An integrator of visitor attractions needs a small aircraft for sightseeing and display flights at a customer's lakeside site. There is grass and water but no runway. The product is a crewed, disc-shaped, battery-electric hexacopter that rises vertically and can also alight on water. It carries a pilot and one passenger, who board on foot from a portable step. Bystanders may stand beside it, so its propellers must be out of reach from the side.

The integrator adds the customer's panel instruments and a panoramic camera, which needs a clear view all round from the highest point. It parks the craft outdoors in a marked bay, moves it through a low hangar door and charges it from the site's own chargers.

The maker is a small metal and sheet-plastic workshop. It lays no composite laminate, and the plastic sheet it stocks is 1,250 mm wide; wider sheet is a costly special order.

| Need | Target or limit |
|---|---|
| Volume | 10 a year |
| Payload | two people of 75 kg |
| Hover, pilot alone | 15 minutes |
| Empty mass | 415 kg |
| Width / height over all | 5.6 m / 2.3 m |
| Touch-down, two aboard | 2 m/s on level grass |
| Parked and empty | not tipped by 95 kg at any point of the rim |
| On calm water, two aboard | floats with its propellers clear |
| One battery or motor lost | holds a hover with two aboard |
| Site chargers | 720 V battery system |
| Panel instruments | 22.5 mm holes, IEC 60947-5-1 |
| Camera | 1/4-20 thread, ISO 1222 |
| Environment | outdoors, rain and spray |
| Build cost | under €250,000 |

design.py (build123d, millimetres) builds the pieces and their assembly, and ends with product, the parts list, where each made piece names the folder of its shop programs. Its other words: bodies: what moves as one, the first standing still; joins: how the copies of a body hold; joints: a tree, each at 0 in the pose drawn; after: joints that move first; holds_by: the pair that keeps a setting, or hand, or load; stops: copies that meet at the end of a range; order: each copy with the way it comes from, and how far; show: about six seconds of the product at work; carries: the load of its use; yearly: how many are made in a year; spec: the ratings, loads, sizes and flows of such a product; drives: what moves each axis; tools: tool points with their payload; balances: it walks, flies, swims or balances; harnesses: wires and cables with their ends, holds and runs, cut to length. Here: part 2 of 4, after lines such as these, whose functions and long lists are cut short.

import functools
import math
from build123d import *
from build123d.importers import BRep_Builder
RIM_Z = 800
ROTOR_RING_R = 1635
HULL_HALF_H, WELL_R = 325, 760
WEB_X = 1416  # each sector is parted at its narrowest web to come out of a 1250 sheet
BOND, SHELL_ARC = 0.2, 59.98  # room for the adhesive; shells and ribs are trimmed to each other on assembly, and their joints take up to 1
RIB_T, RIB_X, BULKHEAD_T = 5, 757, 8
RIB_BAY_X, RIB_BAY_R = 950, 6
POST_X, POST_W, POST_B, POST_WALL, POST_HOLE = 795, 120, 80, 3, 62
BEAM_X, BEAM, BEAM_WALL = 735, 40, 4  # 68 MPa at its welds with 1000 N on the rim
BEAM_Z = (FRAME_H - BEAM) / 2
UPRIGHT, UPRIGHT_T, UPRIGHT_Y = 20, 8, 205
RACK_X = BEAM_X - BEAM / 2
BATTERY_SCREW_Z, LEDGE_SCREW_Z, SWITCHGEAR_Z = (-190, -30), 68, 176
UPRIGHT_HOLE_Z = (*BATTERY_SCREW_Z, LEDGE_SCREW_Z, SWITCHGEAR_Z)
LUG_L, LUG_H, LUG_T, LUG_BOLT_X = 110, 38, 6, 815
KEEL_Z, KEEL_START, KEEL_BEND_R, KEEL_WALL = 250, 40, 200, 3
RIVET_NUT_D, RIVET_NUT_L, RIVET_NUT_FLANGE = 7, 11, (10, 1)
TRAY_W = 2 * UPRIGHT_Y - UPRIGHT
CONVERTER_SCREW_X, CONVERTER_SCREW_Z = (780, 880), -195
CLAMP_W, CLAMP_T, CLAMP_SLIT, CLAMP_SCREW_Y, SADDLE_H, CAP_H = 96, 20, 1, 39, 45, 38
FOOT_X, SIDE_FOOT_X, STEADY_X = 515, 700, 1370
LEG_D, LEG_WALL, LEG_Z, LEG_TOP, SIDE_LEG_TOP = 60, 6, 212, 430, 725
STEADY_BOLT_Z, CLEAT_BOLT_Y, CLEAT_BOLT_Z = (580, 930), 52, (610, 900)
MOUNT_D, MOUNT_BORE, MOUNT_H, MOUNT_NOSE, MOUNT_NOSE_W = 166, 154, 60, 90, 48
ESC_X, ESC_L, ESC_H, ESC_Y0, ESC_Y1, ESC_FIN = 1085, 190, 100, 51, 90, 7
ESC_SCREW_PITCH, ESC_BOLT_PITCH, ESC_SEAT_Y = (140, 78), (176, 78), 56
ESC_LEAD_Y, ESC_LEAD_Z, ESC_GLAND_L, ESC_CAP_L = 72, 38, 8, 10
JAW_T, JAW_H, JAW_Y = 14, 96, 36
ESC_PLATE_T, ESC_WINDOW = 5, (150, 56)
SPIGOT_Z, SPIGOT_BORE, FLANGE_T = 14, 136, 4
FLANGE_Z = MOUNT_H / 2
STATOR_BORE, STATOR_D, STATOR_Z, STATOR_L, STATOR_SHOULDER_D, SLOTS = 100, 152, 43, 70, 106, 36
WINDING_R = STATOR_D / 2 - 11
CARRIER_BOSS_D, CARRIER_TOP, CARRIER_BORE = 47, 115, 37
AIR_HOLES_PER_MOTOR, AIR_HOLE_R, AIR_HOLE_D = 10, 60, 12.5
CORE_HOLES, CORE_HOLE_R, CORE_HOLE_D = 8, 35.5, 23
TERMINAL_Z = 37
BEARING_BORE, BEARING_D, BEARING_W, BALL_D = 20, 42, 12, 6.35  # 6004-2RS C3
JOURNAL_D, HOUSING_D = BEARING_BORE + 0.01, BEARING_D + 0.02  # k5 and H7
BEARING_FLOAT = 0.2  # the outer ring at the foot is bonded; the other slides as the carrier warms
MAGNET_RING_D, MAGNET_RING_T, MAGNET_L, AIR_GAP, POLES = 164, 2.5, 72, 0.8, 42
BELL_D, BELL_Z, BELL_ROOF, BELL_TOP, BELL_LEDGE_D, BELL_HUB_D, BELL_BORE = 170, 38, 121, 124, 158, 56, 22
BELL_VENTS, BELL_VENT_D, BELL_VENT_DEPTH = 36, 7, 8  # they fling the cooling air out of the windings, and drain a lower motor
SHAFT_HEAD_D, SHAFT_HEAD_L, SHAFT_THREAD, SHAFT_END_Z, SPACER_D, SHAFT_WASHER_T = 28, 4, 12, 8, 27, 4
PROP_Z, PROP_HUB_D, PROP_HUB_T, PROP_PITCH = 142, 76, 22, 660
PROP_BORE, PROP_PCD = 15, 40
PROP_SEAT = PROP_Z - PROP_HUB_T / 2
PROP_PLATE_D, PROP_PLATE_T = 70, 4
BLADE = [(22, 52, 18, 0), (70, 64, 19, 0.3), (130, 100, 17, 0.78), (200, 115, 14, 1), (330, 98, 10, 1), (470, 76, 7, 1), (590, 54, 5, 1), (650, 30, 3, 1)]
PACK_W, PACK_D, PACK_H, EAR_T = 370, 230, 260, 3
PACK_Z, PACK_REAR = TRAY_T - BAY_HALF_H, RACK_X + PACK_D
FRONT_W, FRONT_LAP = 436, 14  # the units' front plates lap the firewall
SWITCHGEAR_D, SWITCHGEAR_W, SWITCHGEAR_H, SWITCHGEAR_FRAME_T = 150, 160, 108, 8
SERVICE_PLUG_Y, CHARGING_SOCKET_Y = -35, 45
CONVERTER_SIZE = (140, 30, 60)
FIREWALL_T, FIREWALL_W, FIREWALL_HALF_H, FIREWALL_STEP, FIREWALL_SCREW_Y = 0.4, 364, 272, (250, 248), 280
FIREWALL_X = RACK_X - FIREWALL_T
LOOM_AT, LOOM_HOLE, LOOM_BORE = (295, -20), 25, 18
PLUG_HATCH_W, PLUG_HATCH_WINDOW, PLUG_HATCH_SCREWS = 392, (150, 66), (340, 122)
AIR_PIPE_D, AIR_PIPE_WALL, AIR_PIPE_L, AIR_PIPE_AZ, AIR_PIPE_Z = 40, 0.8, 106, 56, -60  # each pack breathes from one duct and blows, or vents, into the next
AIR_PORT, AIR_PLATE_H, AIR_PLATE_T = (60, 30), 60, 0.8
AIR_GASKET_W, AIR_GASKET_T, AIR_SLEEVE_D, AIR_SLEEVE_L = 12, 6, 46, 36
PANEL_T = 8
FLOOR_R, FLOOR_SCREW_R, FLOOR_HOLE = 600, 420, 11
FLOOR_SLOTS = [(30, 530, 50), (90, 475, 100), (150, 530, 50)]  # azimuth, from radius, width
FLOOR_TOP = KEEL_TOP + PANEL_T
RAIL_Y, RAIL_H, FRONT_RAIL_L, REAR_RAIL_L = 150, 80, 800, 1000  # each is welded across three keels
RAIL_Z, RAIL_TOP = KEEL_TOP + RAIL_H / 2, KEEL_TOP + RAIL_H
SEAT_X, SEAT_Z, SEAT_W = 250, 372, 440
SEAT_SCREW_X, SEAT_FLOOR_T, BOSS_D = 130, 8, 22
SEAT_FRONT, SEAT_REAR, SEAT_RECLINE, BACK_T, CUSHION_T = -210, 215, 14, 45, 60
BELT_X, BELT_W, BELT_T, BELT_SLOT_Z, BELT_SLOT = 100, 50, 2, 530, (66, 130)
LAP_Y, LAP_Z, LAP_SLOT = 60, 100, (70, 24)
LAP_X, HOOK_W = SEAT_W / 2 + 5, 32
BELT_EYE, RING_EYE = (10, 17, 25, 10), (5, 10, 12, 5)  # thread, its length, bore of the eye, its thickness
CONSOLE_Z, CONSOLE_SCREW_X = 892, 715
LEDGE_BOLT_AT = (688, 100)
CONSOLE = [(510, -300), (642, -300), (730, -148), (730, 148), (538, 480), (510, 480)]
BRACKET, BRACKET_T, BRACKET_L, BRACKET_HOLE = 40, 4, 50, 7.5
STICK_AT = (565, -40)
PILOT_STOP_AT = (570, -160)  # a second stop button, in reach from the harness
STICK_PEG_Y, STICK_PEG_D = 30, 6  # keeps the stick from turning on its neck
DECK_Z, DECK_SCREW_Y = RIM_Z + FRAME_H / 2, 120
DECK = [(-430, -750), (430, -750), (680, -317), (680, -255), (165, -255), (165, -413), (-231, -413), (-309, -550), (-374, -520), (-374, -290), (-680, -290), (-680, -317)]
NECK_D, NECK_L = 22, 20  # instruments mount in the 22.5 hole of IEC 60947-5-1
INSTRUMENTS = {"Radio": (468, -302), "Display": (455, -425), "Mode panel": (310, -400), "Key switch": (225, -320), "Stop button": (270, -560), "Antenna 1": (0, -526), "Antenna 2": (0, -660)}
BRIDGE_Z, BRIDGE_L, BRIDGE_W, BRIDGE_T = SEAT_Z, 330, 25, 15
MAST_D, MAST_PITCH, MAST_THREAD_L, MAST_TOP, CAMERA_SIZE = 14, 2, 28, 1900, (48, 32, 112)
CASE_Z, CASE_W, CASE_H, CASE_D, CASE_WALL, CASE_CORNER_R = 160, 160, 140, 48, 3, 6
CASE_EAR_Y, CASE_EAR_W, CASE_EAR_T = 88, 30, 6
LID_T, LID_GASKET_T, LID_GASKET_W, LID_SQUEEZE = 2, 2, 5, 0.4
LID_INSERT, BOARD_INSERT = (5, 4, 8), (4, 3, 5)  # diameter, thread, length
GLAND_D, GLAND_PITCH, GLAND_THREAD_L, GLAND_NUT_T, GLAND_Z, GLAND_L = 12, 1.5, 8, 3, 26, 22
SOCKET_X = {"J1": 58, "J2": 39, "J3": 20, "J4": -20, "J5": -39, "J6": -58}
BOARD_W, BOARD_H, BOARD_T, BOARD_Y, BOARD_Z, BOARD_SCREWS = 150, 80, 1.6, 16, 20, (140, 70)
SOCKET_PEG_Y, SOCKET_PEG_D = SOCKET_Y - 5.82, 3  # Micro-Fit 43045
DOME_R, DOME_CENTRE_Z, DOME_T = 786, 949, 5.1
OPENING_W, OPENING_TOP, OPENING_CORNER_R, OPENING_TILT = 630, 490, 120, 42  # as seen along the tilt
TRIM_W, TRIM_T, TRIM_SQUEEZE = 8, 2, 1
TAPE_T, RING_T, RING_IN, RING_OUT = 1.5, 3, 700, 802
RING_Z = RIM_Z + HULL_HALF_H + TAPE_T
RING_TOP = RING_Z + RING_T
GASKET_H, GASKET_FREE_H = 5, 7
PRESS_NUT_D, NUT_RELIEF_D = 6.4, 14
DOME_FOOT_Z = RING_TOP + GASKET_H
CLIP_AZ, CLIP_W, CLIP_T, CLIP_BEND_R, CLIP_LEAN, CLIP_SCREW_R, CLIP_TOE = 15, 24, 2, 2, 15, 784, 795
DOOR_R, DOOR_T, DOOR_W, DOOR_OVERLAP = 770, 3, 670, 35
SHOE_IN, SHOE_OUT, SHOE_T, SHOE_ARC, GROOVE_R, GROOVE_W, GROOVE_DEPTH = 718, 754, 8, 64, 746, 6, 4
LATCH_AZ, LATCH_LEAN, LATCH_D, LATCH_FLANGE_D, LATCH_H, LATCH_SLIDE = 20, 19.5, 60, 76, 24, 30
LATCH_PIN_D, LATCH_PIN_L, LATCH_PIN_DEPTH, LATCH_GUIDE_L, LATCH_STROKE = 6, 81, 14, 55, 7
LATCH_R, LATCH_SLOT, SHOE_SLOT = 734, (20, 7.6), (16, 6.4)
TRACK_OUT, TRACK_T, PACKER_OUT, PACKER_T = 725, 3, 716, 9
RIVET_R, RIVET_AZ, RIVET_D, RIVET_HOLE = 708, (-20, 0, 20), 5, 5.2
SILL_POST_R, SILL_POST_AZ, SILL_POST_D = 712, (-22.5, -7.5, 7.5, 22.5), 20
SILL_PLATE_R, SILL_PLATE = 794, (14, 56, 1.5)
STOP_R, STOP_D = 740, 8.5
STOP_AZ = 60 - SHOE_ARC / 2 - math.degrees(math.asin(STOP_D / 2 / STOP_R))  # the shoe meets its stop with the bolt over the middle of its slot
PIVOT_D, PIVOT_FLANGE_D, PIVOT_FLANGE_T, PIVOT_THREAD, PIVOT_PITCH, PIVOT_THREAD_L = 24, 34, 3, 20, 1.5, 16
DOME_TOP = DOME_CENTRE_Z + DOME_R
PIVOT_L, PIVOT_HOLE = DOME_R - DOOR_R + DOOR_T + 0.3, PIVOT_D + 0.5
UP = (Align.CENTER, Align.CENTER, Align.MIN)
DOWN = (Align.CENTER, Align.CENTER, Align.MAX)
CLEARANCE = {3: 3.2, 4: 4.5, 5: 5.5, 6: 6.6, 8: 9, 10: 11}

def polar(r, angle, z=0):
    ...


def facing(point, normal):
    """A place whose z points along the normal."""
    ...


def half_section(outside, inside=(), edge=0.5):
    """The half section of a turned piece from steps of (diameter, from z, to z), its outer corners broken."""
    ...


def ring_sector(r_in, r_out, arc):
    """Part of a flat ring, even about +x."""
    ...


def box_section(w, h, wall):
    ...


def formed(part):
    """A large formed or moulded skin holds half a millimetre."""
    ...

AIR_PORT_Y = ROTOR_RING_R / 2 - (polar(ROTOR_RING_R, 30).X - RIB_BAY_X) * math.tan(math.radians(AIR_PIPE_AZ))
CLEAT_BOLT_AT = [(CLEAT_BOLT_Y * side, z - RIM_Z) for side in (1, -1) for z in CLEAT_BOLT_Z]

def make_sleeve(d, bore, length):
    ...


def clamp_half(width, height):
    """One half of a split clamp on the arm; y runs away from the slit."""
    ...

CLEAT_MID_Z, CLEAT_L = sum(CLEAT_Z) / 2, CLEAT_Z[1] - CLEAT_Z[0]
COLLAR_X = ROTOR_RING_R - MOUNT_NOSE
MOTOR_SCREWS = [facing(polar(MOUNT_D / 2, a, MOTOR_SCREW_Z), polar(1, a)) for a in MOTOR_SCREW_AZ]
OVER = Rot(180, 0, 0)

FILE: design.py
def make_controller_clamp():
    with BuildPart() as clamp:
        extrude(clamp_half(JAW_H, JAW_Y), amount=JAW_T)
        with Locations(*[facing((ESC_BOLT_PITCH[1] / 2 * side, 0, JAW_T / 2), (0, 1, 0)) for side in (1, -1)]):
            Hole(CLEARANCE[5] / 2)
    return clamp.part


def make_controller_plate():
    with BuildPart() as plate:
        with BuildSketch():
            RectangleRounded(ESC_L + 4, JAW_H, 4)
            RectangleRounded(*ESC_WINDOW, 12, mode=Mode.SUBTRACT)
        extrude(amount=ESC_PLATE_T)
        with GridLocations(*ESC_BOLT_PITCH, 2, 2):
            Hole(CLEARANCE[5] / 2)
        with GridLocations(*ESC_SCREW_PITCH, 2, 2):
            Hole(2)
    return plate.part


def make_motor_controller():
    """A speed controller with fins along the arm; z runs away from the arm's axis. Its terminals lie under the inboard end cap, behind three glands."""
    with BuildPart() as case:
        with Locations((0, 0, ESC_Y0)):
            Box(ESC_L, ESC_H, ESC_Y1 - ESC_Y0, align=UP)
        fillet(case.edges().filter_by(Axis.Z), 4)
        with Locations((0, 0, ESC_Y1)), GridLocations(0, 19.5, 1, 5):
            Box(ESC_L, 11, 2 * ESC_FIN, mode=Mode.SUBTRACT)
        with Locations((0, 0, ESC_Y0)):
            Box(ESC_L / 3, ESC_H, 2 * ESC_FIN, mode=Mode.SUBTRACT)
            with GridLocations(ESC_L - 2 * ESC_CAP_L, ESC_H, 2, 2):
                Box(1, 2, ESC_Y1 - ESC_Y0, align=UP, mode=Mode.SUBTRACT)
        with BuildSketch(Plane.YZ.offset(-ESC_L / 2)), Locations((0, ESC_LEAD_Y)), GridLocations(ESC_LEAD_Z, 0, 3, 1):
            RegularPolygon(10, 6, major_radius=False)
        extrude(amount=-ESC_GLAND_L)
        with BuildSketch(Plane.YZ.offset(ESC_L / 2)), Locations((0, ESC_LEAD_Y)), GridLocations(ESC_H / 4, 0, 4, 1):
            Circle(4)
        extrude(amount=-3, mode=Mode.SUBTRACT)
        with GridLocations(*ESC_SCREW_PITCH, 2, 2):
            with Locations((0, 0, ESC_Y0)):
                Cylinder(5, ESC_Y0 - JAW_Y - ESC_PLATE_T, align=DOWN)
            with Locations((0, 0, ESC_Y1)):
                CounterBoreHole(CLEARANCE[4] / 2, 4.25, ESC_Y1 - ESC_SEAT_Y)
    return case.part


# ---------------------------------------------------------------- motor and propeller


def make_stator_carrier():
    steps = [(MOUNT_BORE - 0.08, SPIGOT_Z, FLANGE_Z), (MOUNT_D, FLANGE_Z, FLANGE_Z + FLANGE_T), (STATOR_SHOULDER_D, FLANGE_Z, STATOR_Z),
             (STATOR_BORE - 0.05, STATOR_Z, STATOR_Z + STATOR_L), (CARRIER_BOSS_D, STATOR_Z, CARRIER_TOP)]
    bores = [(SPIGOT_BORE, SPIGOT_Z, FLANGE_Z), (HOUSING_D, FLANGE_Z, FLANGE_Z + BEARING_W), (CARRIER_BORE, FLANGE_Z, CARRIER_TOP), (HOUSING_D, CARRIER_TOP - BEARING_W - BEARING_FLOAT, CARRIER_TOP)]
    with BuildPart() as carrier:
        revolve(half_section(steps, bores))
        with PolarLocations(AIR_HOLE_R, AIR_HOLES_PER_MOTOR):
            Hole(AIR_HOLE_D / 2)
        with PolarLocations(CORE_HOLE_R, CORE_HOLES):
            Hole(CORE_HOLE_D / 2)
        with Locations(*MOTOR_SCREWS):
            Hole(3, 20)
    return carrier.part


def make_stator():
    with BuildPart() as stator:
        with BuildSketch(Plane.XY.offset(STATOR_Z)):
            Circle(STATOR_D / 2)
            Circle(STATOR_BORE / 2, mode=Mode.SUBTRACT)
            with PolarLocations(STATOR_D / 2, SLOTS, 180 / SLOTS):
                Rectangle(36, 1.5, mode=Mode.SUBTRACT)
        extrude(amount=STATOR_L)
        with Locations((0, 0, STATOR_Z + STATOR_L / 2)), PolarLocations(WINDING_R, SLOTS):
            Box(16, 7, STATOR_L + 10)
        with Locations((-AIR_HOLE_R, 0, TERMINAL_Z)):
            Box(12, 11, STATOR_Z - TERMINAL_Z, align=UP)
    return stator.part


MAGNET_TOP = STATOR_Z + (STATOR_L + MAGNET_L) / 2


def make_magnet_rotor():
    with BuildPart() as rotor:
        with BuildSketch(Plane.XY.offset(MAGNET_TOP - MAGNET_L)):
            Circle(MAGNET_RING_D / 2 - 0.03)
            Circle(MAGNET_RING_D / 2 - MAGNET_RING_T, mode=Mode.SUBTRACT)
            with PolarLocations(STATOR_D / 2 + AIR_GAP, POLES):
                Rectangle(3, 9, align=(Align.MIN, Align.CENTER))
        extrude(amount=MAGNET_L)
    return rotor.part


BELL_VENT_HOLES = [facing(polar(BELL_D / 2, a, BELL_ROOF - BELL_VENT_D / 2 + 0.3), polar(1, a)) for a in [360 * (i + 0.5) / BELL_VENTS for i in range(BELL_VENTS)]]


def make_motor_bell():
    bores = [(MAGNET_RING_D, BELL_Z, MAGNET_TOP), (BELL_LEDGE_D, BELL_Z, BELL_ROOF), (BELL_BORE, BELL_Z, PROP_SEAT), (SHAFT_HEAD_D + 0.5, PROP_SEAT - SHAFT_HEAD_L, PROP_SEAT)]
    with BuildPart() as bell:
        revolve(half_section([(BELL_D, BELL_Z, BELL_TOP), (BELL_HUB_D, BELL_TOP, PROP_SEAT)], bores))
        with Locations((0, 0, PROP_SEAT)), PolarLocations(PROP_PCD / 2, 6):
            Hole(2.5)
        with Locations(*BELL_VENT_HOLES):
            Hole(BELL_VENT_D / 2, BELL_VENT_DEPTH)
    return bell.part


SHAFT_SHOULDER_Z = FLANGE_Z + 3


def make_motor_shaft():
    """Its head takes the thrust from the bell; the nut at its foot clamps bell, spacers and inner rings."""
    head = PROP_SEAT - SHAFT_HEAD_L
    steps = [(SHAFT_THREAD, SHAFT_END_Z, SHAFT_SHOULDER_Z), (JOURNAL_D, SHAFT_SHOULDER_Z, head), (BELL_BORE + 0.05, BELL_ROOF + 0.5, head),
             (SHAFT_HEAD_D, head, PROP_SEAT - 0.5), (PROP_BORE - 0.05, head, PROP_SEAT + PROP_HUB_T + 3)]
    with BuildPart() as shaft:
        revolve(half_section(steps, edge=1))
    return shaft.part


def shaft_spacer(length, bore=BEARING_BORE):
    with BuildPart() as spacer:
        revolve(half_section([(SPACER_D, 0, length)], [(bore + 0.2, 0, length)], edge=0.3))
    return spacer.part


def ball_row(play=0):
    return Pos(0, 0, BEARING_W / 2) * Torus((BEARING_BORE + BEARING_D) / 4, BALL_D / 2 + play, mode=Mode.PRIVATE)


def make_bearing_outer_ring():
    """With its two seals."""
    with BuildPart() as ring:
        add(make_sleeve(BEARING_D, SPACER_D + 1, BEARING_W))
        add(ball_row(0.05), mode=Mode.SUBTRACT)
    return ring.part


def make_bearing_inner_ring():
    with BuildPart() as ring:
        add(make_sleeve(SPACER_D + 0.4, BEARING_BORE, BEARING_W))
        add(ball_row())  # the balls are drawn as one ring
    return ring.part


def make_bearing_spacer():
    return shaft_spacer(CARRIER_TOP - FLANGE_Z - 2 * BEARING_W)


def make_bell_spacer():
    return shaft_spacer(BELL_ROOF - CARRIER_TOP)


def make_shaft_washer():
    return shaft_spacer(SHAFT_WASHER_T, SHAFT_THREAD)


def blade_section(radius, chord, thickness, share):
    """A cambered section across +x, its leading edge raised toward +y."""
    nose, tail = (0.45 * chord, 0), (-0.55 * chord, 0)
    back = thickness * (0.5 + 0.25 * share)
    with BuildSketch() as section:
        with BuildLine():
            Bezier(nose, (nose[0], 1.4 * back), (-0.15 * chord, 1.25 * back), tail)
            Bezier(nose, (nose[0], 1.4 * (back - thickness)), (-0.15 * chord, 1.25 * (back - thickness)), tail)
        make_face()
    pitch = share * math.degrees(math.atan(PROP_PITCH / (2 * math.pi * radius)))
    return Plane.YZ.offset(radius) * Rot(0, 0, pitch) * section.face()


@functools.cache
def make_propeller_ccw():
    with BuildPart() as propeller:
        blade = loft([blade_section(*row) for row in BLADE])
        add(blade, rotation=(0, 0, 180))
        Cylinder(PROP_HUB_D / 2, PROP_HUB_T, rotation=(0, 0, 90))
        Hole(PROP_BORE / 2, PROP_HUB_T)
        with PolarLocations(PROP_PCD / 2, 6):
            Hole(2.65, PROP_HUB_T)
    return formed(propeller.part)


def make_propeller_cw():
    with BuildPart() as propeller:
        add(make_propeller_ccw())
        mirror(about=Plane.XZ, mode=Mode.REPLACE)
    return formed(propeller.part)


def make_hub_cap():
    with BuildPart() as cap:
        Cylinder(PROP_PLATE_D / 2, PROP_PLATE_T, align=UP)
        Hole(PROP_BORE / 2 + 0.25)
        with PolarLocations(PROP_PCD / 2, 6):
            Hole(CLEARANCE[5] / 2)
    return cap.part


# ---------------------------------------------------------------- batteries and avionics


PACK_MID_Z = PACK_Z + PACK_H / 2
PACK_SCREWS = [(UPRIGHT_Y * side, z) for z in BATTERY_SCREW_Z for side in (1, -1)]
AIR_PORTS = [(AIR_PORT_Y * side, AIR_PIPE_Z) for side in (-1, 1)]
SWITCHGEAR_X = FIREWALL_X - SWITCHGEAR_FRAME_T


def pack_front():
    with BuildSketch() as front:
        with Locations((0, PACK_MID_Z)):
            RectangleRounded(FRONT_W, PACK_H + 2 * FRONT_LAP, 12)
        with Locations(*PACK_SCREWS):
            Circle(BRACKET_HOLE / 2, mode=Mode.SUBTRACT)
    return front.sketch


def make_battery():
    """Its front plate is screwed to a bay's two uprights; the two air ports in its back then press on their gaskets."""
    with BuildPart() as pack:
        with BuildSketch(Plane.YZ.offset(FIREWALL_X)), Locations((0, PACK_MID_Z)):
            RectangleRounded(PACK_W, PACK_H, 6)
        extrude(amount=PACK_REAR - FIREWALL_X)
        extrude(Plane.YZ.offset(FIREWALL_X) * pack_front(), amount=-EAR_T)
        with BuildSketch(Plane.YZ.offset(FIREWALL_X - EAR_T)), Locations((0, PACK_Z + PACK_H - 50)):
            SlotOverall(130, 32)
        extrude(amount=25, mode=Mode.SUBTRACT)
        with BuildSketch(Plane.YZ.offset(PACK_REAR)), Locations(*AIR_PORTS):
            SlotOverall(*AIR_PORT)
        extrude(amount=-10, mode=Mode.SUBTRACT)
    return pack.part


def make_air_plate():
    with BuildPart() as plate:
        with BuildSketch():
            with Locations((0, AIR_PIPE_Z)):
                SlotCenterToCenter(2 * AIR_PORT_Y + AIR_PORT[0] - AIR_PORT[1], AIR_PLATE_H)
            with Locations(*AIR_PORTS):
                SlotOverall(*AIR_PORT, mode=Mode.SUBTRACT)
        extrude(amount=AIR_PLATE_T)
    return plate.part


def make_air_gasket():
    """Silicone sponge at its free thickness; the pack sinks 2 into it."""
    with BuildPart() as gasket:
        with BuildSketch():
            SlotOverall(*[size + 2 * AIR_GASKET_W for size in AIR_PORT])
            SlotOverall(*AIR_PORT, mode=Mode.SUBTRACT)
        extrude(amount=AIR_GASKET_T)
    return gasket.part


def make_air_pipe():
    with BuildPart() as pipe:
        with BuildSketch(Plane.YZ):
            Circle(AIR_PIPE_D / 2)
            Circle(AIR_PIPE_D / 2 - AIR_PIPE_WALL, mode=Mode.SUBTRACT)
        extrude(amount=AIR_PIPE_L, both=True)
        split(bisect_by=Plane((0, 0, 0), z_dir=polar(1, -AIR_PIPE_AZ)))
    return pipe.part


def make_air_sleeve():
    return make_sleeve(AIR_SLEEVE_D, AIR_PIPE_D, AIR_SLEEVE_L)


def make_contactor_box():
    """All its sockets but the charging socket are in its two sides, where a hand reaches them through the windows of its front frame."""
    front = Plane.YZ.offset(SWITCHGEAR_X).shift_origin((SWITCHGEAR_X, 0, SWITCHGEAR_Z))
    with BuildPart() as box:
        with BuildSketch(front):
            RectangleRounded(FRONT_W, SWITCHGEAR_H + 2 * FRONT_LAP, 12)
            RectangleRounded(PACK_W, SWITCHGEAR_H, 12, mode=Mode.SUBTRACT)
            with GridLocations(2 * UPRIGHT_Y, 0, 2, 1):
                Circle(BRACKET_HOLE / 2, mode=Mode.SUBTRACT)
            with GridLocations(*PLUG_HATCH_SCREWS, 2, 2):
                Circle(2, mode=Mode.SUBTRACT)
        extrude(amount=SWITCHGEAR_FRAME_T)
        with BuildSketch(front):
            Rectangle(SWITCHGEAR_W, SWITCHGEAR_H)
        extrude(amount=RACK_X + SWITCHGEAR_D - SWITCHGEAR_X)
        with BuildSketch(front):
            with Locations((SERVICE_PLUG_Y, 0)):
                RectangleRounded(76, 56, 8)
                SlotOverall(50, 16, mode=Mode.SUBTRACT)
            with Locations((CHARGING_SOCKET_Y, 0)):
                Circle(25)
                Circle(15, mode=Mode.SUBTRACT)
        extrude(amount=20, mode=Mode.SUBTRACT)
    return box.part


def make_converter():
    with BuildPart() as converter:
        with Locations((sum(CONVERTER_SCREW_X) / 2, -TRAY_W / 2, CONVERTER_SCREW_Z)):
            Box(*CONVERTER_SIZE, align=(Align.CENTER, Align.MAX, Align.CENTER))
            with Locations((0, -CONVERTER_SIZE[1], 0)), GridLocations(12, 0, 11, 1):
                Box(7, 12, CONVERTER_SIZE[2], mode=Mode.SUBTRACT)
        with Locations(*[facing((x, -TRAY_W / 2, CONVERTER_SCREW_Z), (0, 1, 0)) for x in CONVERTER_SCREW_X]):
            Hole(2, 10)
    return converter.part


def make_firewall():
    """One half of the titanium wall between a battery bay and the cockpit; the other half is the same, turned over."""
    step_y, step_z = FIREWALL_STEP
    with BuildPart() as wall:
        with BuildSketch() as outline:
            Polygon((0.5, -FIREWALL_HALF_H), (FIREWALL_W, -FIREWALL_HALF_H), (FIREWALL_W, FIREWALL_HALF_H), (step_y, FIREWALL_HALF_H), (step_y, step_z), (0.5, step_z), align=None)
            fillet([v for v in outline.vertices() if v.X > 1], 5)
            for z, height in ((PACK_MID_Z, PACK_H), (SWITCHGEAR_Z, SWITCHGEAR_H)):
                with Locations((0, z)):
                    RectangleRounded(PACK_W + 6, height + 6, 6, mode=Mode.SUBTRACT)
            with Locations(*[(UPRIGHT_Y, z) for z in UPRIGHT_HOLE_Z]):
                Circle(BRACKET_HOLE / 2, mode=Mode.SUBTRACT)
            with Locations((FIREWALL_SCREW_Y, BEAM_Z), (FIREWALL_SCREW_Y, -BEAM_Z)):
                Circle(CLEARANCE[5] / 2, mode=Mode.SUBTRACT)
        extrude(amount=FIREWALL_T)
    return wall.part


def make_loom_firewall():
    with BuildPart() as wall:
        add(make_firewall())
        with Locations(LOOM_AT):
            Hole(LOOM_HOLE / 2)
    return wall.part


def make_hatch():
    """Carries the firewall on over a pack's front."""
    with BuildPart() as hatch:
        extrude(pack_front(), amount=FIREWALL_T)
    return hatch.part


def make_plug_hatch():
    """Shuts the hand windows of a contactor box. The box's own face fills its window, with the service plug and the charging socket."""
    with BuildPart() as hatch:
        with BuildSketch():
            RectangleRounded(PLUG_HATCH_W, SWITCHGEAR_H + 2 * FRONT_LAP, 6)
            RectangleRounded(*PLUG_HATCH_WINDOW, 6, mode=Mode.SUBTRACT)
            with GridLocations(*PLUG_HATCH_SCREWS, 2, 2):
                Circle(CLEARANCE[4] / 2, mode=Mode.SUBTRACT)
        extrude(amount=FIREWALL_T)
    return hatch.part


LID_SCREWS = list(GridLocations(CASE_W / 2 - CASE_CORNER_R, CASE_H - 2 * CASE_CORNER_R, 3, 2))
BOARD_POSTS = [Pos(0, BOARD_Y) * place for place in GridLocations(*BOARD_SCREWS, 2, 2)]
GLAND_HOLES = [Pos(x, -CASE_H / 2, GLAND_Z) * Rot(90, 0, 30) for x in SOCKET_X.values()]
BREATHER_HOLE = Pos(-CASE_W / 2, 25 - CASE_H / 2, GLAND_Z) * Rot(0, -90, 0)


def case_rim(width):
    with BuildSketch() as rim:
        RectangleRounded(CASE_W, CASE_H, CASE_CORNER_R)
        Rectangle(CASE_W - 2 * width, CASE_H - 2 * width, mode=Mode.SUBTRACT)
        with Locations(*LID_SCREWS):
            RectangleRounded(2 * CASE_CORNER_R - 1, 2 * CASE_CORNER_R - 1, CASE_CORNER_R - 1)
    return rim.sketch

def make_avionics_case():
    with BuildPart() as case:
        with BuildSketch():
            RectangleRounded(CASE_W, CASE_H, CASE_CORNER_R)
        extrude(amount=CASE_WALL)
        extrude(case_rim(CASE_WALL), amount=CASE_D)
        with BuildSketch():
            RectangleRounded(CASE_EAR_W, 2 * CASE_EAR_Y + 20, 8)
        extrude(amount=CASE_EAR_T)
        with Locations(*[Pos(0, CASE_EAR_Y * end) * OVER for end in (1, -1)]):
            CounterBoreHole(CLEARANCE[5] / 2, RIVET_NUT_FLANGE[0] / 2 + 0.5, RIVET_NUT_FLANGE[1])
        with Locations(*BOARD_POSTS):
            Cylinder(3.75, BOARD_Z, align=UP)
        for places, top, (d, _, length) in ((BOARD_POSTS, BOARD_Z, BOARD_INSERT), (LID_SCREWS, CASE_D, LID_INSERT)):
            with Locations((0, 0, top)), Locations(*places):
                Hole(d / 2, length + 3)
        with Locations(*GLAND_HOLES, BREATHER_HOLE):
            Hole(GLAND_D / 2 + 0.2, CASE_WALL)
    return case.part


def make_avionics_gasket():
    """At its free thickness."""
    with BuildPart() as gasket:
        extrude(case_rim(LID_GASKET_W), amount=LID_GASKET_T)
        with Locations(*LID_SCREWS):
            Hole(CLEARANCE[4] / 2)
    return gasket.part


def make_avionics_lid():
    with BuildPart() as lid:
        with BuildSketch():
            RectangleRounded(CASE_W, CASE_H, CASE_CORNER_R)
        extrude(amount=LID_T)
        with Locations(*LID_SCREWS):
            Hole(CLEARANCE[4] / 2)
    return lid.part


def make_gland(length, bore):
    with BuildPart() as gland:
        Cylinder(GLAND_D / 2, GLAND_THREAD_L, align=DOWN)
        with BuildSketch():
            RegularPolygon(7.5, 6, major_radius=False)
        extrude(amount=3.5)
        with Locations((0, 0, 3.5)):
            Cylinder(8.3, length - 3.5, align=UP)
        fillet(gland.edges().sort_by(Axis.Z)[-1], 2)
        Hole(bore / 2)
    return gland.part


def make_carrier_board():
    with BuildPart() as board:
        Box(BOARD_W, BOARD_H, BOARD_T, align=UP)
        with GridLocations(*BOARD_SCREWS, 2, 2):
            Hole(CLEARANCE[3] / 2)
        with Locations(*[(x, SOCKET_PEG_Y) for x in SOCKET_X.values()]):
            Hole(SOCKET_PEG_D / 2)
    return board.part


def make_case(length, width, height):
    with BuildPart() as case:
        Box(length, width, height, align=UP)
        fillet(case.edges().filter_by(Axis.Z), 6)
        chamfer(case.edges().group_by(Axis.Z)[-1], 1.5)
    return case.part


# ---------------------------------------------------------------- cockpit


def make_floor():
    """Lies before the seat rails, on three keels."""
    with BuildPart() as floor:
        with BuildSketch():
            Circle(FLOOR_R)
            split(bisect_by=Plane.ZX.offset(RAIL_Y + BEAM / 2 + 5))
            for azimuth, start, width in FLOOR_SLOTS:
                with PolarLocations(FLOOR_R, 1, azimuth):
                    RectangleRounded(2 * (FLOOR_R - start), width, 15, mode=Mode.SUBTRACT)
                with Locations(polar(FLOOR_SCREW_R, azimuth)):
                    Circle(FLOOR_HOLE / 2, mode=Mode.SUBTRACT)
        extrude(amount=PANEL_T)
    return floor.part


BELT_BOLT_X, BELT_EYE_X = ([SEAT_X * seat + x * side for seat in (-1, 1) for side in (-1, 1)] for x in (BELT_X, LAP_X))
SEAT_HOLES = list(GridLocations(2 * SEAT_SCREW_X, 2 * RAIL_Y, 2, 2))


def seat_rail(length):
    with BuildPart() as rail:
        extrude(Plane.YZ * box_section(BEAM, RAIL_H, KEEL_WALL), amount=length / 2, both=True)
    return rail.part


def make_front_seat_rail():
    return seat_rail(FRONT_RAIL_L)


def make_rear_seat_rail():
    with BuildPart() as rail:
        add(seat_rail(REAR_RAIL_L))
        with Locations(*[facing((x, 0, 0), (0, 1, 0)) for x in BELT_BOLT_X + BELT_EYE_X]):
            Hole(BOSS_D / 2)
    return rail.part


def make_seat_boss():
    return make_sleeve(BOSS_D, 8, SEAT_Z - RAIL_TOP)


def make_belt_boss():
    """Passes the rear rail and is welded to both its walls."""
    return make_sleeve(BOSS_D, 10, BEAM)


SEAT_BACK = Pos(0, SEAT_REAR, 0) * Rot(-SEAT_RECLINE, 0, 0)
BACK_SECTION = [(150, 0), (215, -40), (262, -150), (238, -160), (195, -75), (138, -BACK_T)]
BACK_OUTLINE = [(212, 10), (212, 230), (200, 380), (245, 520), (245, 600), (168, 650), (148, 800)]
PAN_SIDE = [(SEAT_FRONT, 0), (SEAT_REAR - 5, 0), (SEAT_REAR - 5, 250), (60, 215), (SEAT_FRONT, 165)]


def both_sides(points):
    return [*points, *[(-x, y) for x, y in reversed(points)]]


def seat_back():
    with BuildPart() as back:
        with BuildSketch() as section:
            Polygon(*reversed(both_sides(BACK_SECTION)), align=None)
            fillet([v for v in section.vertices() if v.Y > -100], 60)
        extrude(amount=BACK_OUTLINE[-1][1] + 10)
        with BuildSketch(Plane.XZ.offset(-10)) as outline:
            Polygon(*both_sides(BACK_OUTLINE), align=None)
            fillet([v for v in outline.vertices() if v.Y > 100], 60)
            with Locations((BELT_X, BELT_SLOT_Z), (-BELT_X, BELT_SLOT_Z)):
                RectangleRounded(*BELT_SLOT, 24, mode=Mode.SUBTRACT)
        extrude(amount=200, mode=Mode.INTERSECT)
    return back.part


def make_seat():
    """A racing bucket with a head rest, shoulder wings, four belt slots, and four wells in its pan for M8 screws."""
    with BuildPart() as seat:
        with BuildSketch(Plane.YZ) as side:
            Polygon(*PAN_SIDE, align=None)
            fillet([v for v in side.vertices() if v.Y > 0], 70)
            fillet([v for v in side.vertices() if v.Y < 1], 20)
        extrude(amount=SEAT_W / 2, both=True)
        fillet(seat.edges().filter_by(Axis.X, reverse=True), 10)
        with BuildSketch(Plane.XZ.offset(BACK_T - SEAT_REAR)), Locations((0, CUSHION_T)):
            RectangleRounded(SEAT_W - 56, 400, 55, align=(Align.CENTER, Align.MIN))
        extrude(amount=SEAT_REAR - SEAT_FRONT, mode=Mode.SUBTRACT)
        with BuildSketch(Plane.YZ), Locations((LAP_Y, LAP_Z)):
            SlotOverall(*LAP_SLOT)
        extrude(amount=SEAT_W, both=True, mode=Mode.SUBTRACT)
        add(SEAT_BACK * seat_back())
        with Locations((0, 0, CUSHION_T)), Locations(*SEAT_HOLES):
            Hole(CLEARANCE[10] / 2, CUSHION_T)
            Hole(BOSS_D / 2 + 1, CUSHION_T - SEAT_FLOOR_T)
    return seat.part


# Its ends and buckle are steel; they are drawn in one with the webbing
def make_seat_belt():
    """Two shoulder straps, bolted behind the rear rail, and two lap straps, hooked to eyes before it, pass the seat's slots to the buckle."""
    sill, lap = BELT_SLOT_Z - BELT_SLOT[1] / 2 + 10, CUSHION_T + BELT_T
    over_back = [(SEAT_BACK * Pos(0, y, sill)).position for y in (4, -BACK_T - 4)]
    anchor_y, anchor_z = RAIL_Y + (BEAM + BELT_T) / 2, RAIL_Z - SEAT_Z
    with BuildPart() as belt:
        with BuildSketch(Plane.YZ.offset(BELT_X)):
            with BuildLine():
                Polyline((anchor_y, anchor_z - 15), (anchor_y, anchor_z + 20), (SEAT_REAR + 8, 0), *[(p.Y, p.Z) for p in over_back], (108, lap + 40), (90, lap + 1), (LAP_Y, lap + 1))
                offset(amount=BELT_T / 2)
            make_face()
        extrude(amount=BELT_W / 2, both=True)
        with Locations(facing((BELT_X, anchor_y, anchor_z), (0, 1, 0))):
            Hole(CLEARANCE[10] / 2, BELT_T)
        with BuildSketch(Plane.XZ.offset(-LAP_Y)):
            with BuildLine():
                Polyline((10, lap), (140, lap), (180, LAP_Z), (LAP_X, LAP_Z), (LAP_X, lap))
                offset(amount=BELT_T / 2)
            make_face()
        extrude(amount=BELT_W / 2, both=True)
        with BuildSketch(Plane.YZ.offset(LAP_X)):
            _, _, bore, cord = BELT_EYE
            eye = Vector(RAIL_Y - BEAM / 2 - bore - 1.5 * cord, anchor_z)
            SlotArc(Edge.make_line((LAP_Y, LAP_Z - 22), eye), HOOK_W)
            with Locations(eye + (2, 0)):
                Circle(cord / 2 + 2.05, mode=Mode.SUBTRACT)
        extrude(amount=BELT_T / 2, both=True)
        mirror(about=Plane.YZ)
        with Locations((0, LAP_Y, lap)):
            Cylinder(34, 20, align=UP)
    return belt.part


CONSOLE_HOLES = [Pos(CONSOLE_SCREW_X, 0), *[Rot(0, 0, a) * Pos(*LEDGE_BOLT_AT) for a in (-30, 30)]]


def make_console():
    with BuildPart() as console:
        with BuildSketch() as outline:
            Polygon(*CONSOLE, align=None)
            fillet(outline.vertices(), 10)
            with Locations(*CONSOLE_HOLES):
                Circle(CLEARANCE[6] / 2, mode=Mode.SUBTRACT)
        extrude(amount=PANEL_T)
    return console.part


def make_stick_console():
    with BuildPart() as console:
        add(make_console())
        with Locations(STICK_AT, PILOT_STOP_AT):
            Hole(NECK_D / 2 + 0.25)
        with Locations(STICK_AT), Locations((0, STICK_PEG_Y)):
            Hole(CLEARANCE[STICK_PEG_D] / 2)
        mirror(about=Plane.YZ, mode=Mode.REPLACE)
    return console.part


def angle_bar(length):
    """Its corner lies on the y axis, its legs run along +x and +z."""
    with BuildPart() as bar:
        Box(BRACKET, length, BRACKET_T, align=(Align.MIN, Align.CENTER, Align.MIN))
        Box(BRACKET_T, length, BRACKET, align=(Align.MIN, Align.CENTER, Align.MIN))
    return bar.part


LEDGE_HOLES = [place for side in (1, -1) for place in (facing((FIREWALL_X - LEDGE_BOLT_AT[0], LEDGE_BOLT_AT[1] * side, 0), (0, 0, -1)),
                                                       facing((0, UPRIGHT_Y * side, CONSOLE_Z - RIM_Z - LEDGE_SCREW_Z), (-1, 0, 0)))]


def make_console_ledge():
    """Carries a console from the uprights, above the way of the pack."""
    with BuildPart() as ledge:
        add(angle_bar(FRONT_W))
        with Locations(*LEDGE_HOLES):
            Hole(BRACKET_HOLE / 2, BRACKET_T + 1)
    return ledge.part


def make_console_bracket():
    with BuildPart() as bracket:
        add(angle_bar(BRACKET_L))
        with Locations((POST_X - POST_W / 2 - CONSOLE_SCREW_X, 0)):
            Hole(BRACKET_HOLE / 2)
    return bracket.part


DECK_SCREWS = [polar(BEAM_X, a) + polar(DECK_SCREW_Y, a + turn) for a, turn in ((210, 90), (270, -90), (270, 90), (330, -90))]


def make_deck():
    with BuildPart() as deck:
        with BuildSketch() as outline:
            Polygon(*DECK, align=None)
            fillet(outline.vertices(), 10)
            with Locations(*DECK_SCREWS):
                Circle(CLEARANCE[4] / 2, mode=Mode.SUBTRACT)
            with Locations(*INSTRUMENTS.values()):
                Circle(NECK_D / 2 + 0.25, mode=Mode.SUBTRACT)
        extrude(amount=PANEL_T)
    return deck.part


def cased_instrument(length, width, height):
    with BuildPart() as unit:
        add(make_case(length, width, height))
        Cylinder(NECK_D / 2, NECK_L, align=DOWN)
    return unit.part


def round_instrument(*steps):
    with BuildPart() as unit:
        revolve(half_section([(NECK_D, -NECK_L, 0), *steps], edge=1))
    return unit.part


def make_display():
    with BuildPart() as display:
        add(cased_instrument(170, 150, 18))
        with Locations((0, 0, 18)):
            Box(150, 130, 2, mode=Mode.SUBTRACT)
    return display.part


def make_mode_panel():
    with BuildPart() as panel:
        add(cased_instrument(60, 170, 14))
        with Locations((0, 0, 14)), GridLocations(0, 55, 1, 3):
            Cylinder(7, 4, align=UP)
            Cone(2.5, 4, 24, align=UP)
    return panel.part


def make_key_switch():
    with BuildPart() as switch:
        add(round_instrument((30, 0, 14)))
        with BuildSketch(Plane.XZ), Locations((0, 24)):
            RectangleRounded(22, 26, 7)
        extrude(amount=1.5, both=True)
    return switch.part


def make_stop_button():
    with BuildPart() as button:
        add(round_instrument((62, 0, 36)))
        with BuildSketch(Plane.XY.offset(36)):
            Circle(28)
            Circle(20, mode=Mode.SUBTRACT)
        extrude(amount=-20, mode=Mode.SUBTRACT)
    return button.part


def make_side_stick():
    with BuildPart() as stick:
        add(cased_instrument(80, 80, 20))
        with Locations((0, STICK_PEG_Y)):
            Cylinder(STICK_PEG_D / 2, PANEL_T, align=DOWN)
        with BuildSketch(Plane.XZ) as grip:
            Polygon((0, 20), (32, 20), (12, 50), (16, 70), (19, 115), (24, 145), (0, 145), align=None)
            fillet([v for v in grip.vertices() if v.X > 0 and v.Y > 20], 12)
        revolve()
    return stick.part


def make_mast_bridge():
    with BuildPart() as bridge:
        Box(BRIDGE_W, BRIDGE_L, BRIDGE_T, align=UP)
        Hole(MAST_D / 2)
        with GridLocations(0, 2 * RAIL_Y, 1, 2):
            Hole(CLEARANCE[8] / 2)
    return bridge.part


TRIPOD_D, TRIPOD_PITCH, TRIPOD_DRILL, TRIPOD_DEPTH = 6.35, 1.27, 5.1, 12  # 1/4-20 camera thread, ISO 1222


def make_mast():
    with BuildPart() as mast:
        Cylinder(MAST_D / 2, MAST_TOP - BRIDGE_Z, align=UP)
        with Locations((0, 0, MAST_TOP - BRIDGE_Z)):
            Hole(TRIPOD_D / 2, TRIPOD_DEPTH)
            Hole(TRIPOD_DRILL / 2, TRIPOD_DEPTH + 4)
    return mast.part


def make_mast_camera():
    with BuildPart() as camera:
        Box(*CAMERA_SIZE, align=UP)
        fillet(camera.edges(), 7)
        with Locations((0, 0, CAMERA_SIZE[2] - 24)), GridLocations(0, 10, 1, 2):
            Sphere(18)
        Cylinder(TRIPOD_D / 2, 9, align=DOWN)
    return camera.part


# ---------------------------------------------------------------- dome and door


def sphere_cap(radius, foot):
    """What lies above the height foot of a ball about the dome's centre."""
    start = math.degrees(math.asin((foot - DOME_CENTRE_Z) / radius))
    with BuildPart() as cap:
        with BuildSketch(Plane.YZ.rotated((0, 0, 180))):
            with BuildLine():
                arc = CenterArc((0, DOME_CENTRE_Z), radius, start, 90 - start)
                Polyline(arc @ 1, (0, foot), arc @ 0)
            make_face()
        revolve()
    return cap.part


def opening_outline(margin=0):
    with BuildSketch(Plane.XY.offset(DOME_CENTRE_Z).rotated((OPENING_TILT, 0, 0))) as outline, Locations((0, OPENING_TOP + margin)):
        RectangleRounded(OPENING_W + 2 * margin, 2 * DOME_R, OPENING_CORNER_R + margin, align=(Align.CENTER, Align.MAX))
    return outline.sketch


CLIP_ANGLES = [a for a in range(CLIP_AZ, 360, 2 * CLIP_AZ) if abs(a - 270) > 30]
DOME_SCREW = Pos(0, 0, DOME_CENTRE_Z) * Rot(0, 90 - CLIP_LEAN, 0) * Pos(0, 0, DOME_R)
DOME_HOLE_D = 7  # oversize, so that the acrylic can grow


def make_dome():
    with BuildPart() as dome:
        add(sphere_cap(DOME_R, DOME_FOOT_Z))
        add(sphere_cap(DOME_R - DOME_T, RING_Z), mode=Mode.SUBTRACT)
        extrude(opening_outline(), amount=DOME_TOP, mode=Mode.SUBTRACT)
        Hole(PIVOT_HOLE / 2)
        with Locations(*[Rot(0, 0, a) * DOME_SCREW for a in CLIP_ANGLES]):
            Hole(DOME_HOLE_D / 2, 10)
    return formed(dome.part)


def make_door_seal():
    """Edge trim round the doorway, at its free size: the shut door presses its lip back."""
    with BuildPart() as seal:
        add(sphere_cap(DOME_R + TRIM_T, RING_TOP + SHOE_T + 0.5))
        add(sphere_cap(DOOR_R - TRIM_SQUEEZE, RING_Z), mode=Mode.SUBTRACT)
        extrude(opening_outline(TRIM_W), amount=DOME_TOP, mode=Mode.INTERSECT)
        extrude(opening_outline(-TRIM_T), amount=DOME_TOP, mode=Mode.SUBTRACT)
        add(make_dome(), mode=Mode.SUBTRACT)
    return seal.part


DOOR_FOOT_Z = RING_TOP + SHOE_T - GROOVE_DEPTH + BOND / 2
LATCH = Rot(0, 0, 90 - LATCH_AZ) * Pos(0, 0, DOME_CENTRE_Z) * Rot(0, 90 - LATCH_LEAN, 0) * Pos(0, 0, DOOR_R)  # on the door: z outward, x down along the bolt
LATCH_SLOT_AT = Rot(0, 0, -LATCH_AZ) * Pos(LATCH_R, 0, 0)


def door_outline(margin=0):
    with BuildSketch() as outline, Locations((0, -DOOR_OVERLAP - margin)):
        Rectangle(DOOR_W + 2 * margin, DOME_R + 2 * DOOR_OVERLAP, align=(Align.CENTER, Align.MIN))
    return outline.sketch


def make_door():
    with BuildPart() as door:
        add(sphere_cap(DOOR_R, DOOR_FOOT_Z))
        add(sphere_cap(DOOR_R - DOOR_T, RING_Z), mode=Mode.SUBTRACT)
        extrude(door_outline(), amount=DOME_TOP, mode=Mode.INTERSECT)
        with Locations((0, 0, DOME_CENTRE_Z + DOOR_R)):
            Hole(PIVOT_HOLE / 2, 10)
        with Locations(LATCH):
            Hole(LATCH_D / 2, 10)
    return formed(door.part)


GROOVE_ARC = SHOE_ARC - 9


def make_door_shoe():
    with BuildPart() as shoe:
        extrude(ring_sector(SHOE_IN, SHOE_OUT, SHOE_ARC), amount=SHOE_T, dir=(0, 0, 1))
        with BuildSketch(Plane.XY.offset(SHOE_T)):
            SlotArc(Edge.make_circle(GROOVE_R, start_angle=-GROOVE_ARC / 2, end_angle=GROOVE_ARC / 2), GROOVE_W)
        extrude(amount=GROOVE_DEPTH, dir=(0, 0, -1), mode=Mode.SUBTRACT)
        with BuildSketch(), Locations(LATCH_SLOT_AT):
            SlotOverall(*SHOE_SLOT)
        extrude(amount=SHOE_T, mode=Mode.SUBTRACT)
    return shoe.part


LATCH_FACE = Plane.XY.offset(-1)  # it lies under the door's surface, and so passes the seal
LATCH_BOLT = facing((0, 0, -LATCH_PIN_DEPTH), (1, 0, 0))


def make_door_latch():
    """The body of a flush slide latch; its flange is bonded inside the door."""
    with BuildPart() as body:
        with Locations(LATCH_FACE):
            Cylinder(LATCH_D / 2 - BOND, LATCH_H, align=DOWN)
            with Locations((0, 0, -DOOR_T)):
                Cylinder(LATCH_FLANGE_D / 2, 2, align=DOWN)
        with Locations(LATCH_BOLT):
            Cylinder(LATCH_PIN_D, LATCH_GUIDE_L, align=UP)
            Cylinder(LATCH_PIN_D / 2 + 0.05, LATCH_GUIDE_L, align=UP, mode=Mode.SUBTRACT)
        with BuildSketch(LATCH_FACE), Locations((-LATCH_STROKE / 2, 0)):
            Rectangle(LATCH_SLIDE + LATCH_STROKE, LATCH_SLIDE + 0.2)
        extrude(amount=-LATCH_H, mode=Mode.SUBTRACT)
    return body.part


def make_door_latch_pin():
    """The bolt with its slide. A finger cup outside and a knob inside lift it, and then draw the door along."""
    with BuildPart() as pin:
        with Locations(LATCH_BOLT):
            Cylinder(LATCH_PIN_D / 2, LATCH_PIN_L, align=UP)
        chamfer(pin.edges().sort_by(Axis.X)[-1], 1)
        with Locations(LATCH_FACE):
            Box(LATCH_SLIDE, LATCH_SLIDE, LATCH_H, align=DOWN)
            with Locations((0, 0, -LATCH_H)):
                Cone(12, 7, 20, align=DOWN)
        with BuildSketch(LATCH_FACE):
            RectangleRounded(LATCH_SLIDE - 6, LATCH_SLIDE - 4, 5)
        extrude(amount=6 - LATCH_H, mode=Mode.SUBTRACT)
    return pin.part


RIVET_HOLES = [polar(RIVET_R, a) for a in RIVET_AZ]
CLIP_HOLES, STOP_HOLES = ([polar(r, -a), polar(r, a)] for r, a in ((CLIP_SCREW_R, CLIP_AZ), (STOP_R, STOP_AZ)))


def make_dome_ring_segment():
    with BuildPart() as segment:
        extrude(ring_sector(RING_IN, RING_OUT, 59.9), amount=RING_T, dir=(0, 0, 1))
        with Locations(*RIVET_HOLES):
            Hole(RIVET_HOLE / 2)
        with Locations(*CLIP_HOLES, *STOP_HOLES):
            Hole(PRESS_NUT_D / 2)
        with BuildSketch(), Locations(LATCH_SLOT_AT):
            SlotOverall(*LATCH_SLOT)
        extrude(amount=RING_T, mode=Mode.SUBTRACT)
    return segment.part


def make_ring_tape():
    """Lets the aluminium ring and the hull grow apart in the sun."""
    with BuildPart() as tape:
        extrude(ring_sector(WELL_R + 2, RING_OUT - 2, 59.9), amount=TAPE_T, dir=(0, 0, -1))
        with Locations(*CLIP_HOLES):
            Hole(NUT_RELIEF_D / 2)
    return tape.part


def track_layer(r_out, thickness):
    with BuildPart() as layer:
        extrude(ring_sector(RING_IN, r_out, 59.9), amount=thickness, dir=(0, 0, 1))
        with Locations(*RIVET_HOLES):
            Hole(RIVET_HOLE / 2)
    return layer.part


def make_track_packer():
    return track_layer(PACKER_OUT, PACKER_T)


def make_door_track():
    return track_layer(TRACK_OUT, TRACK_T)


SILL_POST_L = RING_Z - DECK_Z - PANEL_T  # each is filed to its gap on assembly


def make_sill_post():
    """Carries a foot on the ring in the doorway down to the deck."""
    with BuildPart() as post:
        Cylinder(SILL_POST_D / 2, SILL_POST_L, align=UP)
    return post.part


def make_sill_plate():
    """Marks the middle of the doorway and takes the scuffs."""
    with BuildPart() as plate:
        with BuildSketch():
            RectangleRounded(*SILL_PLATE[:2], 3)
        extrude(amount=SILL_PLATE[2])
    return plate.part


CLIP_NUT = DOME_SCREW * Pos(0, 0, -DOME_T - 0.25 - CLIP_T) * OVER  # the flat leg bears on the glazing with its corners
CLIP_EAR = 10


def make_dome_clip():
    """Its toe lies on the ring and passes under the dome's edge; its leg leans with the glazing."""
    top_out, top_in = ((CLIP_NUT * Pos(-CLIP_EAR, 0, -t)).position for t in (CLIP_T, 0))
    lean = math.tan(math.radians(CLIP_LEAN))
    knee = (top_out.X + (top_out.Z - RING_TOP - CLIP_T) * lean, RING_TOP + CLIP_T)
    heel = (top_in.X + (top_in.Z - RING_TOP) * lean, RING_TOP)
    with BuildPart() as clip:
        with BuildSketch(Plane.XZ) as section:
            Polygon(heel, (CLIP_TOE, heel[1]), (CLIP_TOE, knee[1]), knee, (top_out.X, top_out.Z), (top_in.X, top_in.Z), align=None)
            fillet(section.vertices().sort_by_distance((*knee, 0))[0], CLIP_BEND_R)
            fillet(section.vertices().sort_by_distance((*heel, 0))[0], CLIP_BEND_R + CLIP_T)
        extrude(amount=CLIP_W / 2, both=True)
        with Locations((CLIP_SCREW_R, 0, RING_TOP)):
            Hole(CLEARANCE[5] / 2, 5)
        with Locations(CLIP_NUT):
            Hole(PRESS_NUT_D / 2, 5)
    return clip.part


def make_dome_gasket():
    """Sponge strip at its free height, notched for the clips; the dome's edge sinks 2 into it."""
    foot = math.sqrt((DOME_R - DOME_T) ** 2 - (DOME_FOOT_Z - DOME_CENTRE_Z) ** 2)
    with BuildPart() as gasket:
        with Locations((0, 0, RING_TOP)):
            Cylinder(foot + 9, GASKET_FREE_H, align=UP)
            Hole(foot + 1)
        with Locations(*[Rot(0, 0, a) * Pos(foot, 0, RING_TOP) for a in CLIP_ANGLES]):
            Box(30, CLIP_W, CLIP_T, align=UP, mode=Mode.SUBTRACT)
        extrude(opening_outline(), amount=DOME_TOP, mode=Mode.SUBTRACT)
    return gasket.part


def make_door_pivot():
    with BuildPart() as pivot:
        end = -PIVOT_L - PIVOT_THREAD_L
        revolve(half_section([(PIVOT_FLANGE_D, 0, PIVOT_FLANGE_T), (PIVOT_D, -PIVOT_L, 0), (PIVOT_THREAD, end, 0)], [(MAST_D + 0.3, end, PIVOT_FLANGE_T)]))
    return pivot.part


# ---------------------------------------------------------------- standard parts

CAP_HEAD_D = {3: 5.5, 4: 7, 5: 8.5, 6: 10, 8: 13, 10: 16}
BUTTON_HEAD = {4: (7.6, 2.2), 5: (9.5, 2.75), 6: (10.5, 3.3)}
LOCK_NUT = {5: (8, 6.2), 6: (10, 7), 8: (13, 9.2), 10: (16, 11.4), 12: (18, 14.4)}


def make_cap_screw(d, length):
    with BuildPart() as screw:
        Cylinder(CAP_HEAD_D[d] / 2, d, align=UP)
        Cylinder(d / 2, length, align=DOWN)
        with BuildSketch(Plane.XY.offset(d)):
            RegularPolygon(0.4 * d, 6, major_radius=False)
        extrude(amount=-d / 2, mode=Mode.SUBTRACT)
    return screw.part


def make_button_screw(d, length):
    across, height = BUTTON_HEAD[d]
    with BuildPart() as screw:
        Cylinder(across / 2, height, align=UP)
        fillet(screw.edges().sort_by(Axis.Z)[-1], d * 0.45)
        Cylinder(d / 2, length, align=DOWN)
        with BuildSketch(Plane.XY.offset(height)):
            RegularPolygon(0.3 * d, 6, major_radius=False)
        extrude(amount=-height / 2, mode=Mode.SUBTRACT)
    return screw.part


def make_nut(d, flats=None, height=None):
    flats, height = (flats, height) if flats else LOCK_NUT[d]
    with BuildPart() as nut:
        with BuildSketch():
            RegularPolygon(flats / 2, 6, major_radius=False)
            Circle(d / 2, mode=Mode.SUBTRACT)
        extrude(amount=height)
    return nut.part


def make_insert_nut(d, shank, shank_l, flange, flange_t):
    with BuildPart() as nut:
        Cylinder(flange / 2, flange_t, align=UP)
        Cylinder(shank / 2, shank_l, align=DOWN)
        Hole(d / 2)
    return nut.part


def make_press_nut():
    return make_insert_nut(5, PRESS_NUT_D, 0.9, 8.7, 2)


def make_eye_bolt(d, length, bore, cord):
    with BuildPart() as bolt:
        with Locations((0, 0, bore / 2 + cord)):
            Torus((bore + cord) / 2, cord / 2, rotation=(90, 0, 0))
        split(bisect_by=Plane.XY.offset(cord / 4))
        Cylinder(bore / 2, 0.7 * cord, align=UP)
        Cylinder(d / 2, length, align=DOWN)
    return bolt.part


def make_heat_insert(d, bore, length):
    with BuildPart() as insert:
        Cylinder(d / 2, length, align=DOWN)
        Hole(bore / 2)
    return insert.part


def make_rivet(d, grip):
    with BuildPart() as rivet:
        Cylinder(d / 2, grip, align=DOWN)
        with Locations((0, 0, 0.3 * d), (0, 0, -grip - 0.3 * d)):
            Cylinder(0.875 * d, 0.6 * d)
        ends = rivet.edges().sort_by(Axis.Z)
        fillet([ends[0], ends[-1]], d / 2)
    return rivet.part


# ---------------------------------------------------------------- places

HERE = Location()
OUTWARD, INWARD, LEFT, RIGHT = Rot(0, 90, 0), Rot(0, -90, 0), Rot(-90, 0, 0), Rot(90, 0, 0)  # turn z to +x, -x, +y, -y
ARMS = [Rot(0, 0, 60 * k) * Pos(0, 0, RIM_Z) for k in range(6)]
KEELS = [Rot(0, 0, 30 + 60 * k) for k in range(6)]
BAYS = [keel * Pos(0, 0, RIM_Z) for keel in KEELS]
TAIL, NOSE = 1, 4
END_BAYS, SIDE_BAYS, DECK_BAYS, REAR_BAYS = (TAIL, NOSE), (0, 2, 3, 5), (3, 4, 5), (0, 1, 2)
LANE_BAYS = (5, 4)  # lanes A and B: each has its case on that post and its converter in that bay
BLADE_ANGLES = [36, 4, 137, 105, 92, 115, 40, 80, 123, 116, 80, 0]
SENSES = [-1, 1, 1, -1] * 3  # +1 anticlockwise from above


def each(frames, *places):
    return [frame * place for frame in frames for place in places]


def bays(numbers):
    return [BAYS[k] for k in numbers]


def copies(piece, places):
    return [place * piece for place in places]


SIDES = each(ARMS, HERE, OVER)  # one for each drive: its motor above, its controller at +y
MOTORS = each(SIDES, Pos(ROTOR_RING_R, 0, 0))
ROTOR_AXES = [Pos(motor.position) * Rot(0, 0, angle) for motor, angle in zip(MOTORS, BLADE_ANGLES)]
ROTORS = [axis * (OVER if n % 2 else HERE) for n, axis in enumerate(ROTOR_AXES)]
PROPELLERS = [axis * Pos(0, 0, -PROP_Z if n % 2 else PROP_Z) for n, axis in enumerate(ROTOR_AXES)]
BEARINGS = (Pos(0, 0, FLANGE_Z), Pos(0, 0, CARRIER_TOP - BEARING_W))
CONTROLLERS = each(SIDES, LEFT)
COLLARS = each(ARMS, Pos(COLLAR_X, 0, 0) * INWARD)
ACROSS_ARM = Location(Plane.YZ)
# Lift presses the tube down on the inner saddle and up on the outer one.
ROOT_CLAMPS = each(ARMS, Pos(POST_X - POST_W / 2 - CLAMP_T, 0, 0) * ACROSS_ARM, Pos(POST_X + POST_W / 2, 0, 0) * OVER * ACROSS_ARM)
CLAMP_BOLTS = each(ARMS, *[Pos(ESC_X, 0, 0) * LEFT * hole for hole in GridLocations(*ESC_BOLT_PITCH, 2, 2)])
RIB_BOLTS = each(BAYS, *[Pos(LUG_BOLT_X, -RIB_T / 2, z) * RIGHT for z in (-BEAM_Z, BEAM_Z)])
HATCHES = each(BAYS, Pos(FIREWALL_X - EAR_T - FIREWALL_T, 0, 0) * ACROSS_ARM)
PLUG_HATCHES = each(BAYS, Pos(SWITCHGEAR_X - FIREWALL_T, 0, SWITCHGEAR_Z) * ACROSS_ARM)
FIREWALLS = {(k, side): bay * Pos(RACK_X - FIREWALL_T * (side > 0), 0, 0) * Rot(0, 0, 90 - 90 * side) * ACROSS_ARM for k, bay in enumerate(BAYS) for side in (-1, 1)}
LOOM_WALLS = [*[(k, -1) for k in LANE_BAYS], (NOSE, 1)]
PLAIN_WALLS = [half for half in FIREWALLS if half not in LOOM_WALLS]
LOOM_GROMMETS = [BAYS[k] * Pos(FIREWALL_X, LOOM_AT[0] * side, LOOM_AT[1]) * INWARD for k, side in LOOM_WALLS]
AIR_PIPES = each(BAYS, *[Pos(RIB_BAY_X, y, z) * turn * Rot(0, 0, AIR_PIPE_AZ) for (y, z), turn in zip(AIR_PORTS, (OVER, HERE))])
ON_EDGE = Pos(0, RIB_T / 2, 0) * RIGHT
DUCTS = [Pos(polar(ROTOR_RING_R, 30)), OVER * Pos(polar(ROTOR_RING_R, 30))]
END_FEET = each([KEELS[k] for k in END_BAYS], Pos(FOOT_X, 0, 0))
SIDE_FEET = [Rot(0, 0, a) * Pos(SIDE_FOOT_X, 0, 0) for a in (0, 180)]
STEADIES = each([KEELS[k] for k in END_BAYS], Pos(STEADY_X, 0, 0))
FRAME_FEET = END_FEET + SIDE_FEET
FEET = FRAME_FEET + STEADIES
STEADY_BOLTS = each(STEADIES, *[Pos(0, 0, z) * LEFT for z in STEADY_BOLT_Z])
CLEATS = each(each(STEADIES, Pos(WEB_X - RIB_T - STEADY_X, 0, CLEAT_MID_Z) * Rot(0, 0, 180)), OVER * Pos(0, LEG_D / 2), Pos(0, LEG_D / 2))
CLEAT_BOLTS = each(bays(END_BAYS), *[Pos(WEB_X + RIB_T, *at) * OUTWARD for at in CLEAT_BOLT_AT])
FLOOR_SCREWS = [KEELS[k] * Pos(FLOOR_SCREW_R, 0, FLOOR_TOP) for k in DECK_BAYS]

SEATS = [Pos(SEAT_X * side, 0, SEAT_Z) for side in (-1, 1)]
BRIDGE_HOLES = [Pos(0, y) for y in (-RAIL_Y, RAIL_Y)]
SEAT_BOSSES = each(each(SEATS, *SEAT_HOLES), Pos(0, 0, RAIL_TOP - SEAT_Z)) + each(BRIDGE_HOLES, Pos(0, 0, RAIL_TOP))
BELT_BOLTS, BELT_EYES = ([Pos(x, RAIL_Y, RAIL_Z) * turn for x in row] for row, turn in ((BELT_BOLT_X, LEFT), (BELT_EYE_X, RIGHT)))
CONSOLE_BOLTS = [Pos(hole.position.X * side, hole.position.Y) for side in (1, -1) for hole in CONSOLE_HOLES]
MOUNTED = {name: Pos(*at, DECK_Z + PANEL_T) for name, at in INSTRUMENTS.items()}
MOUNTED |= {name: Pos(-x, y, CONSOLE_Z + PANEL_T) for name, (x, y) in (("Side stick", STICK_AT), ("Pilot's stop", PILOT_STOP_AT))}
CASES = [ARMS[k] * Pos(POST_X - POST_W / 2, 0, CASE_Z) * Rot(0, 0, 180) * ACROSS_ARM for k in LANE_BAYS]
CASE_EARS = each(CASES, Pos(0, -CASE_EAR_Y), Pos(0, CASE_EAR_Y))
LIDS = each(CASES, Pos(0, 0, CASE_D + LID_GASKET_T - LID_SQUEEZE))
CLIPS = [Rot(0, 0, a) for a in CLIP_ANGLES]
RINGS = each(KEELS, Pos(0, 0, RING_TOP))
SHOE = RINGS[TAIL]
STOP_BAYS = (2, 3)
DOOR_STOPS = [RINGS[k] * Pos(at) for k, at in zip(STOP_BAYS, STOP_HOLES)]
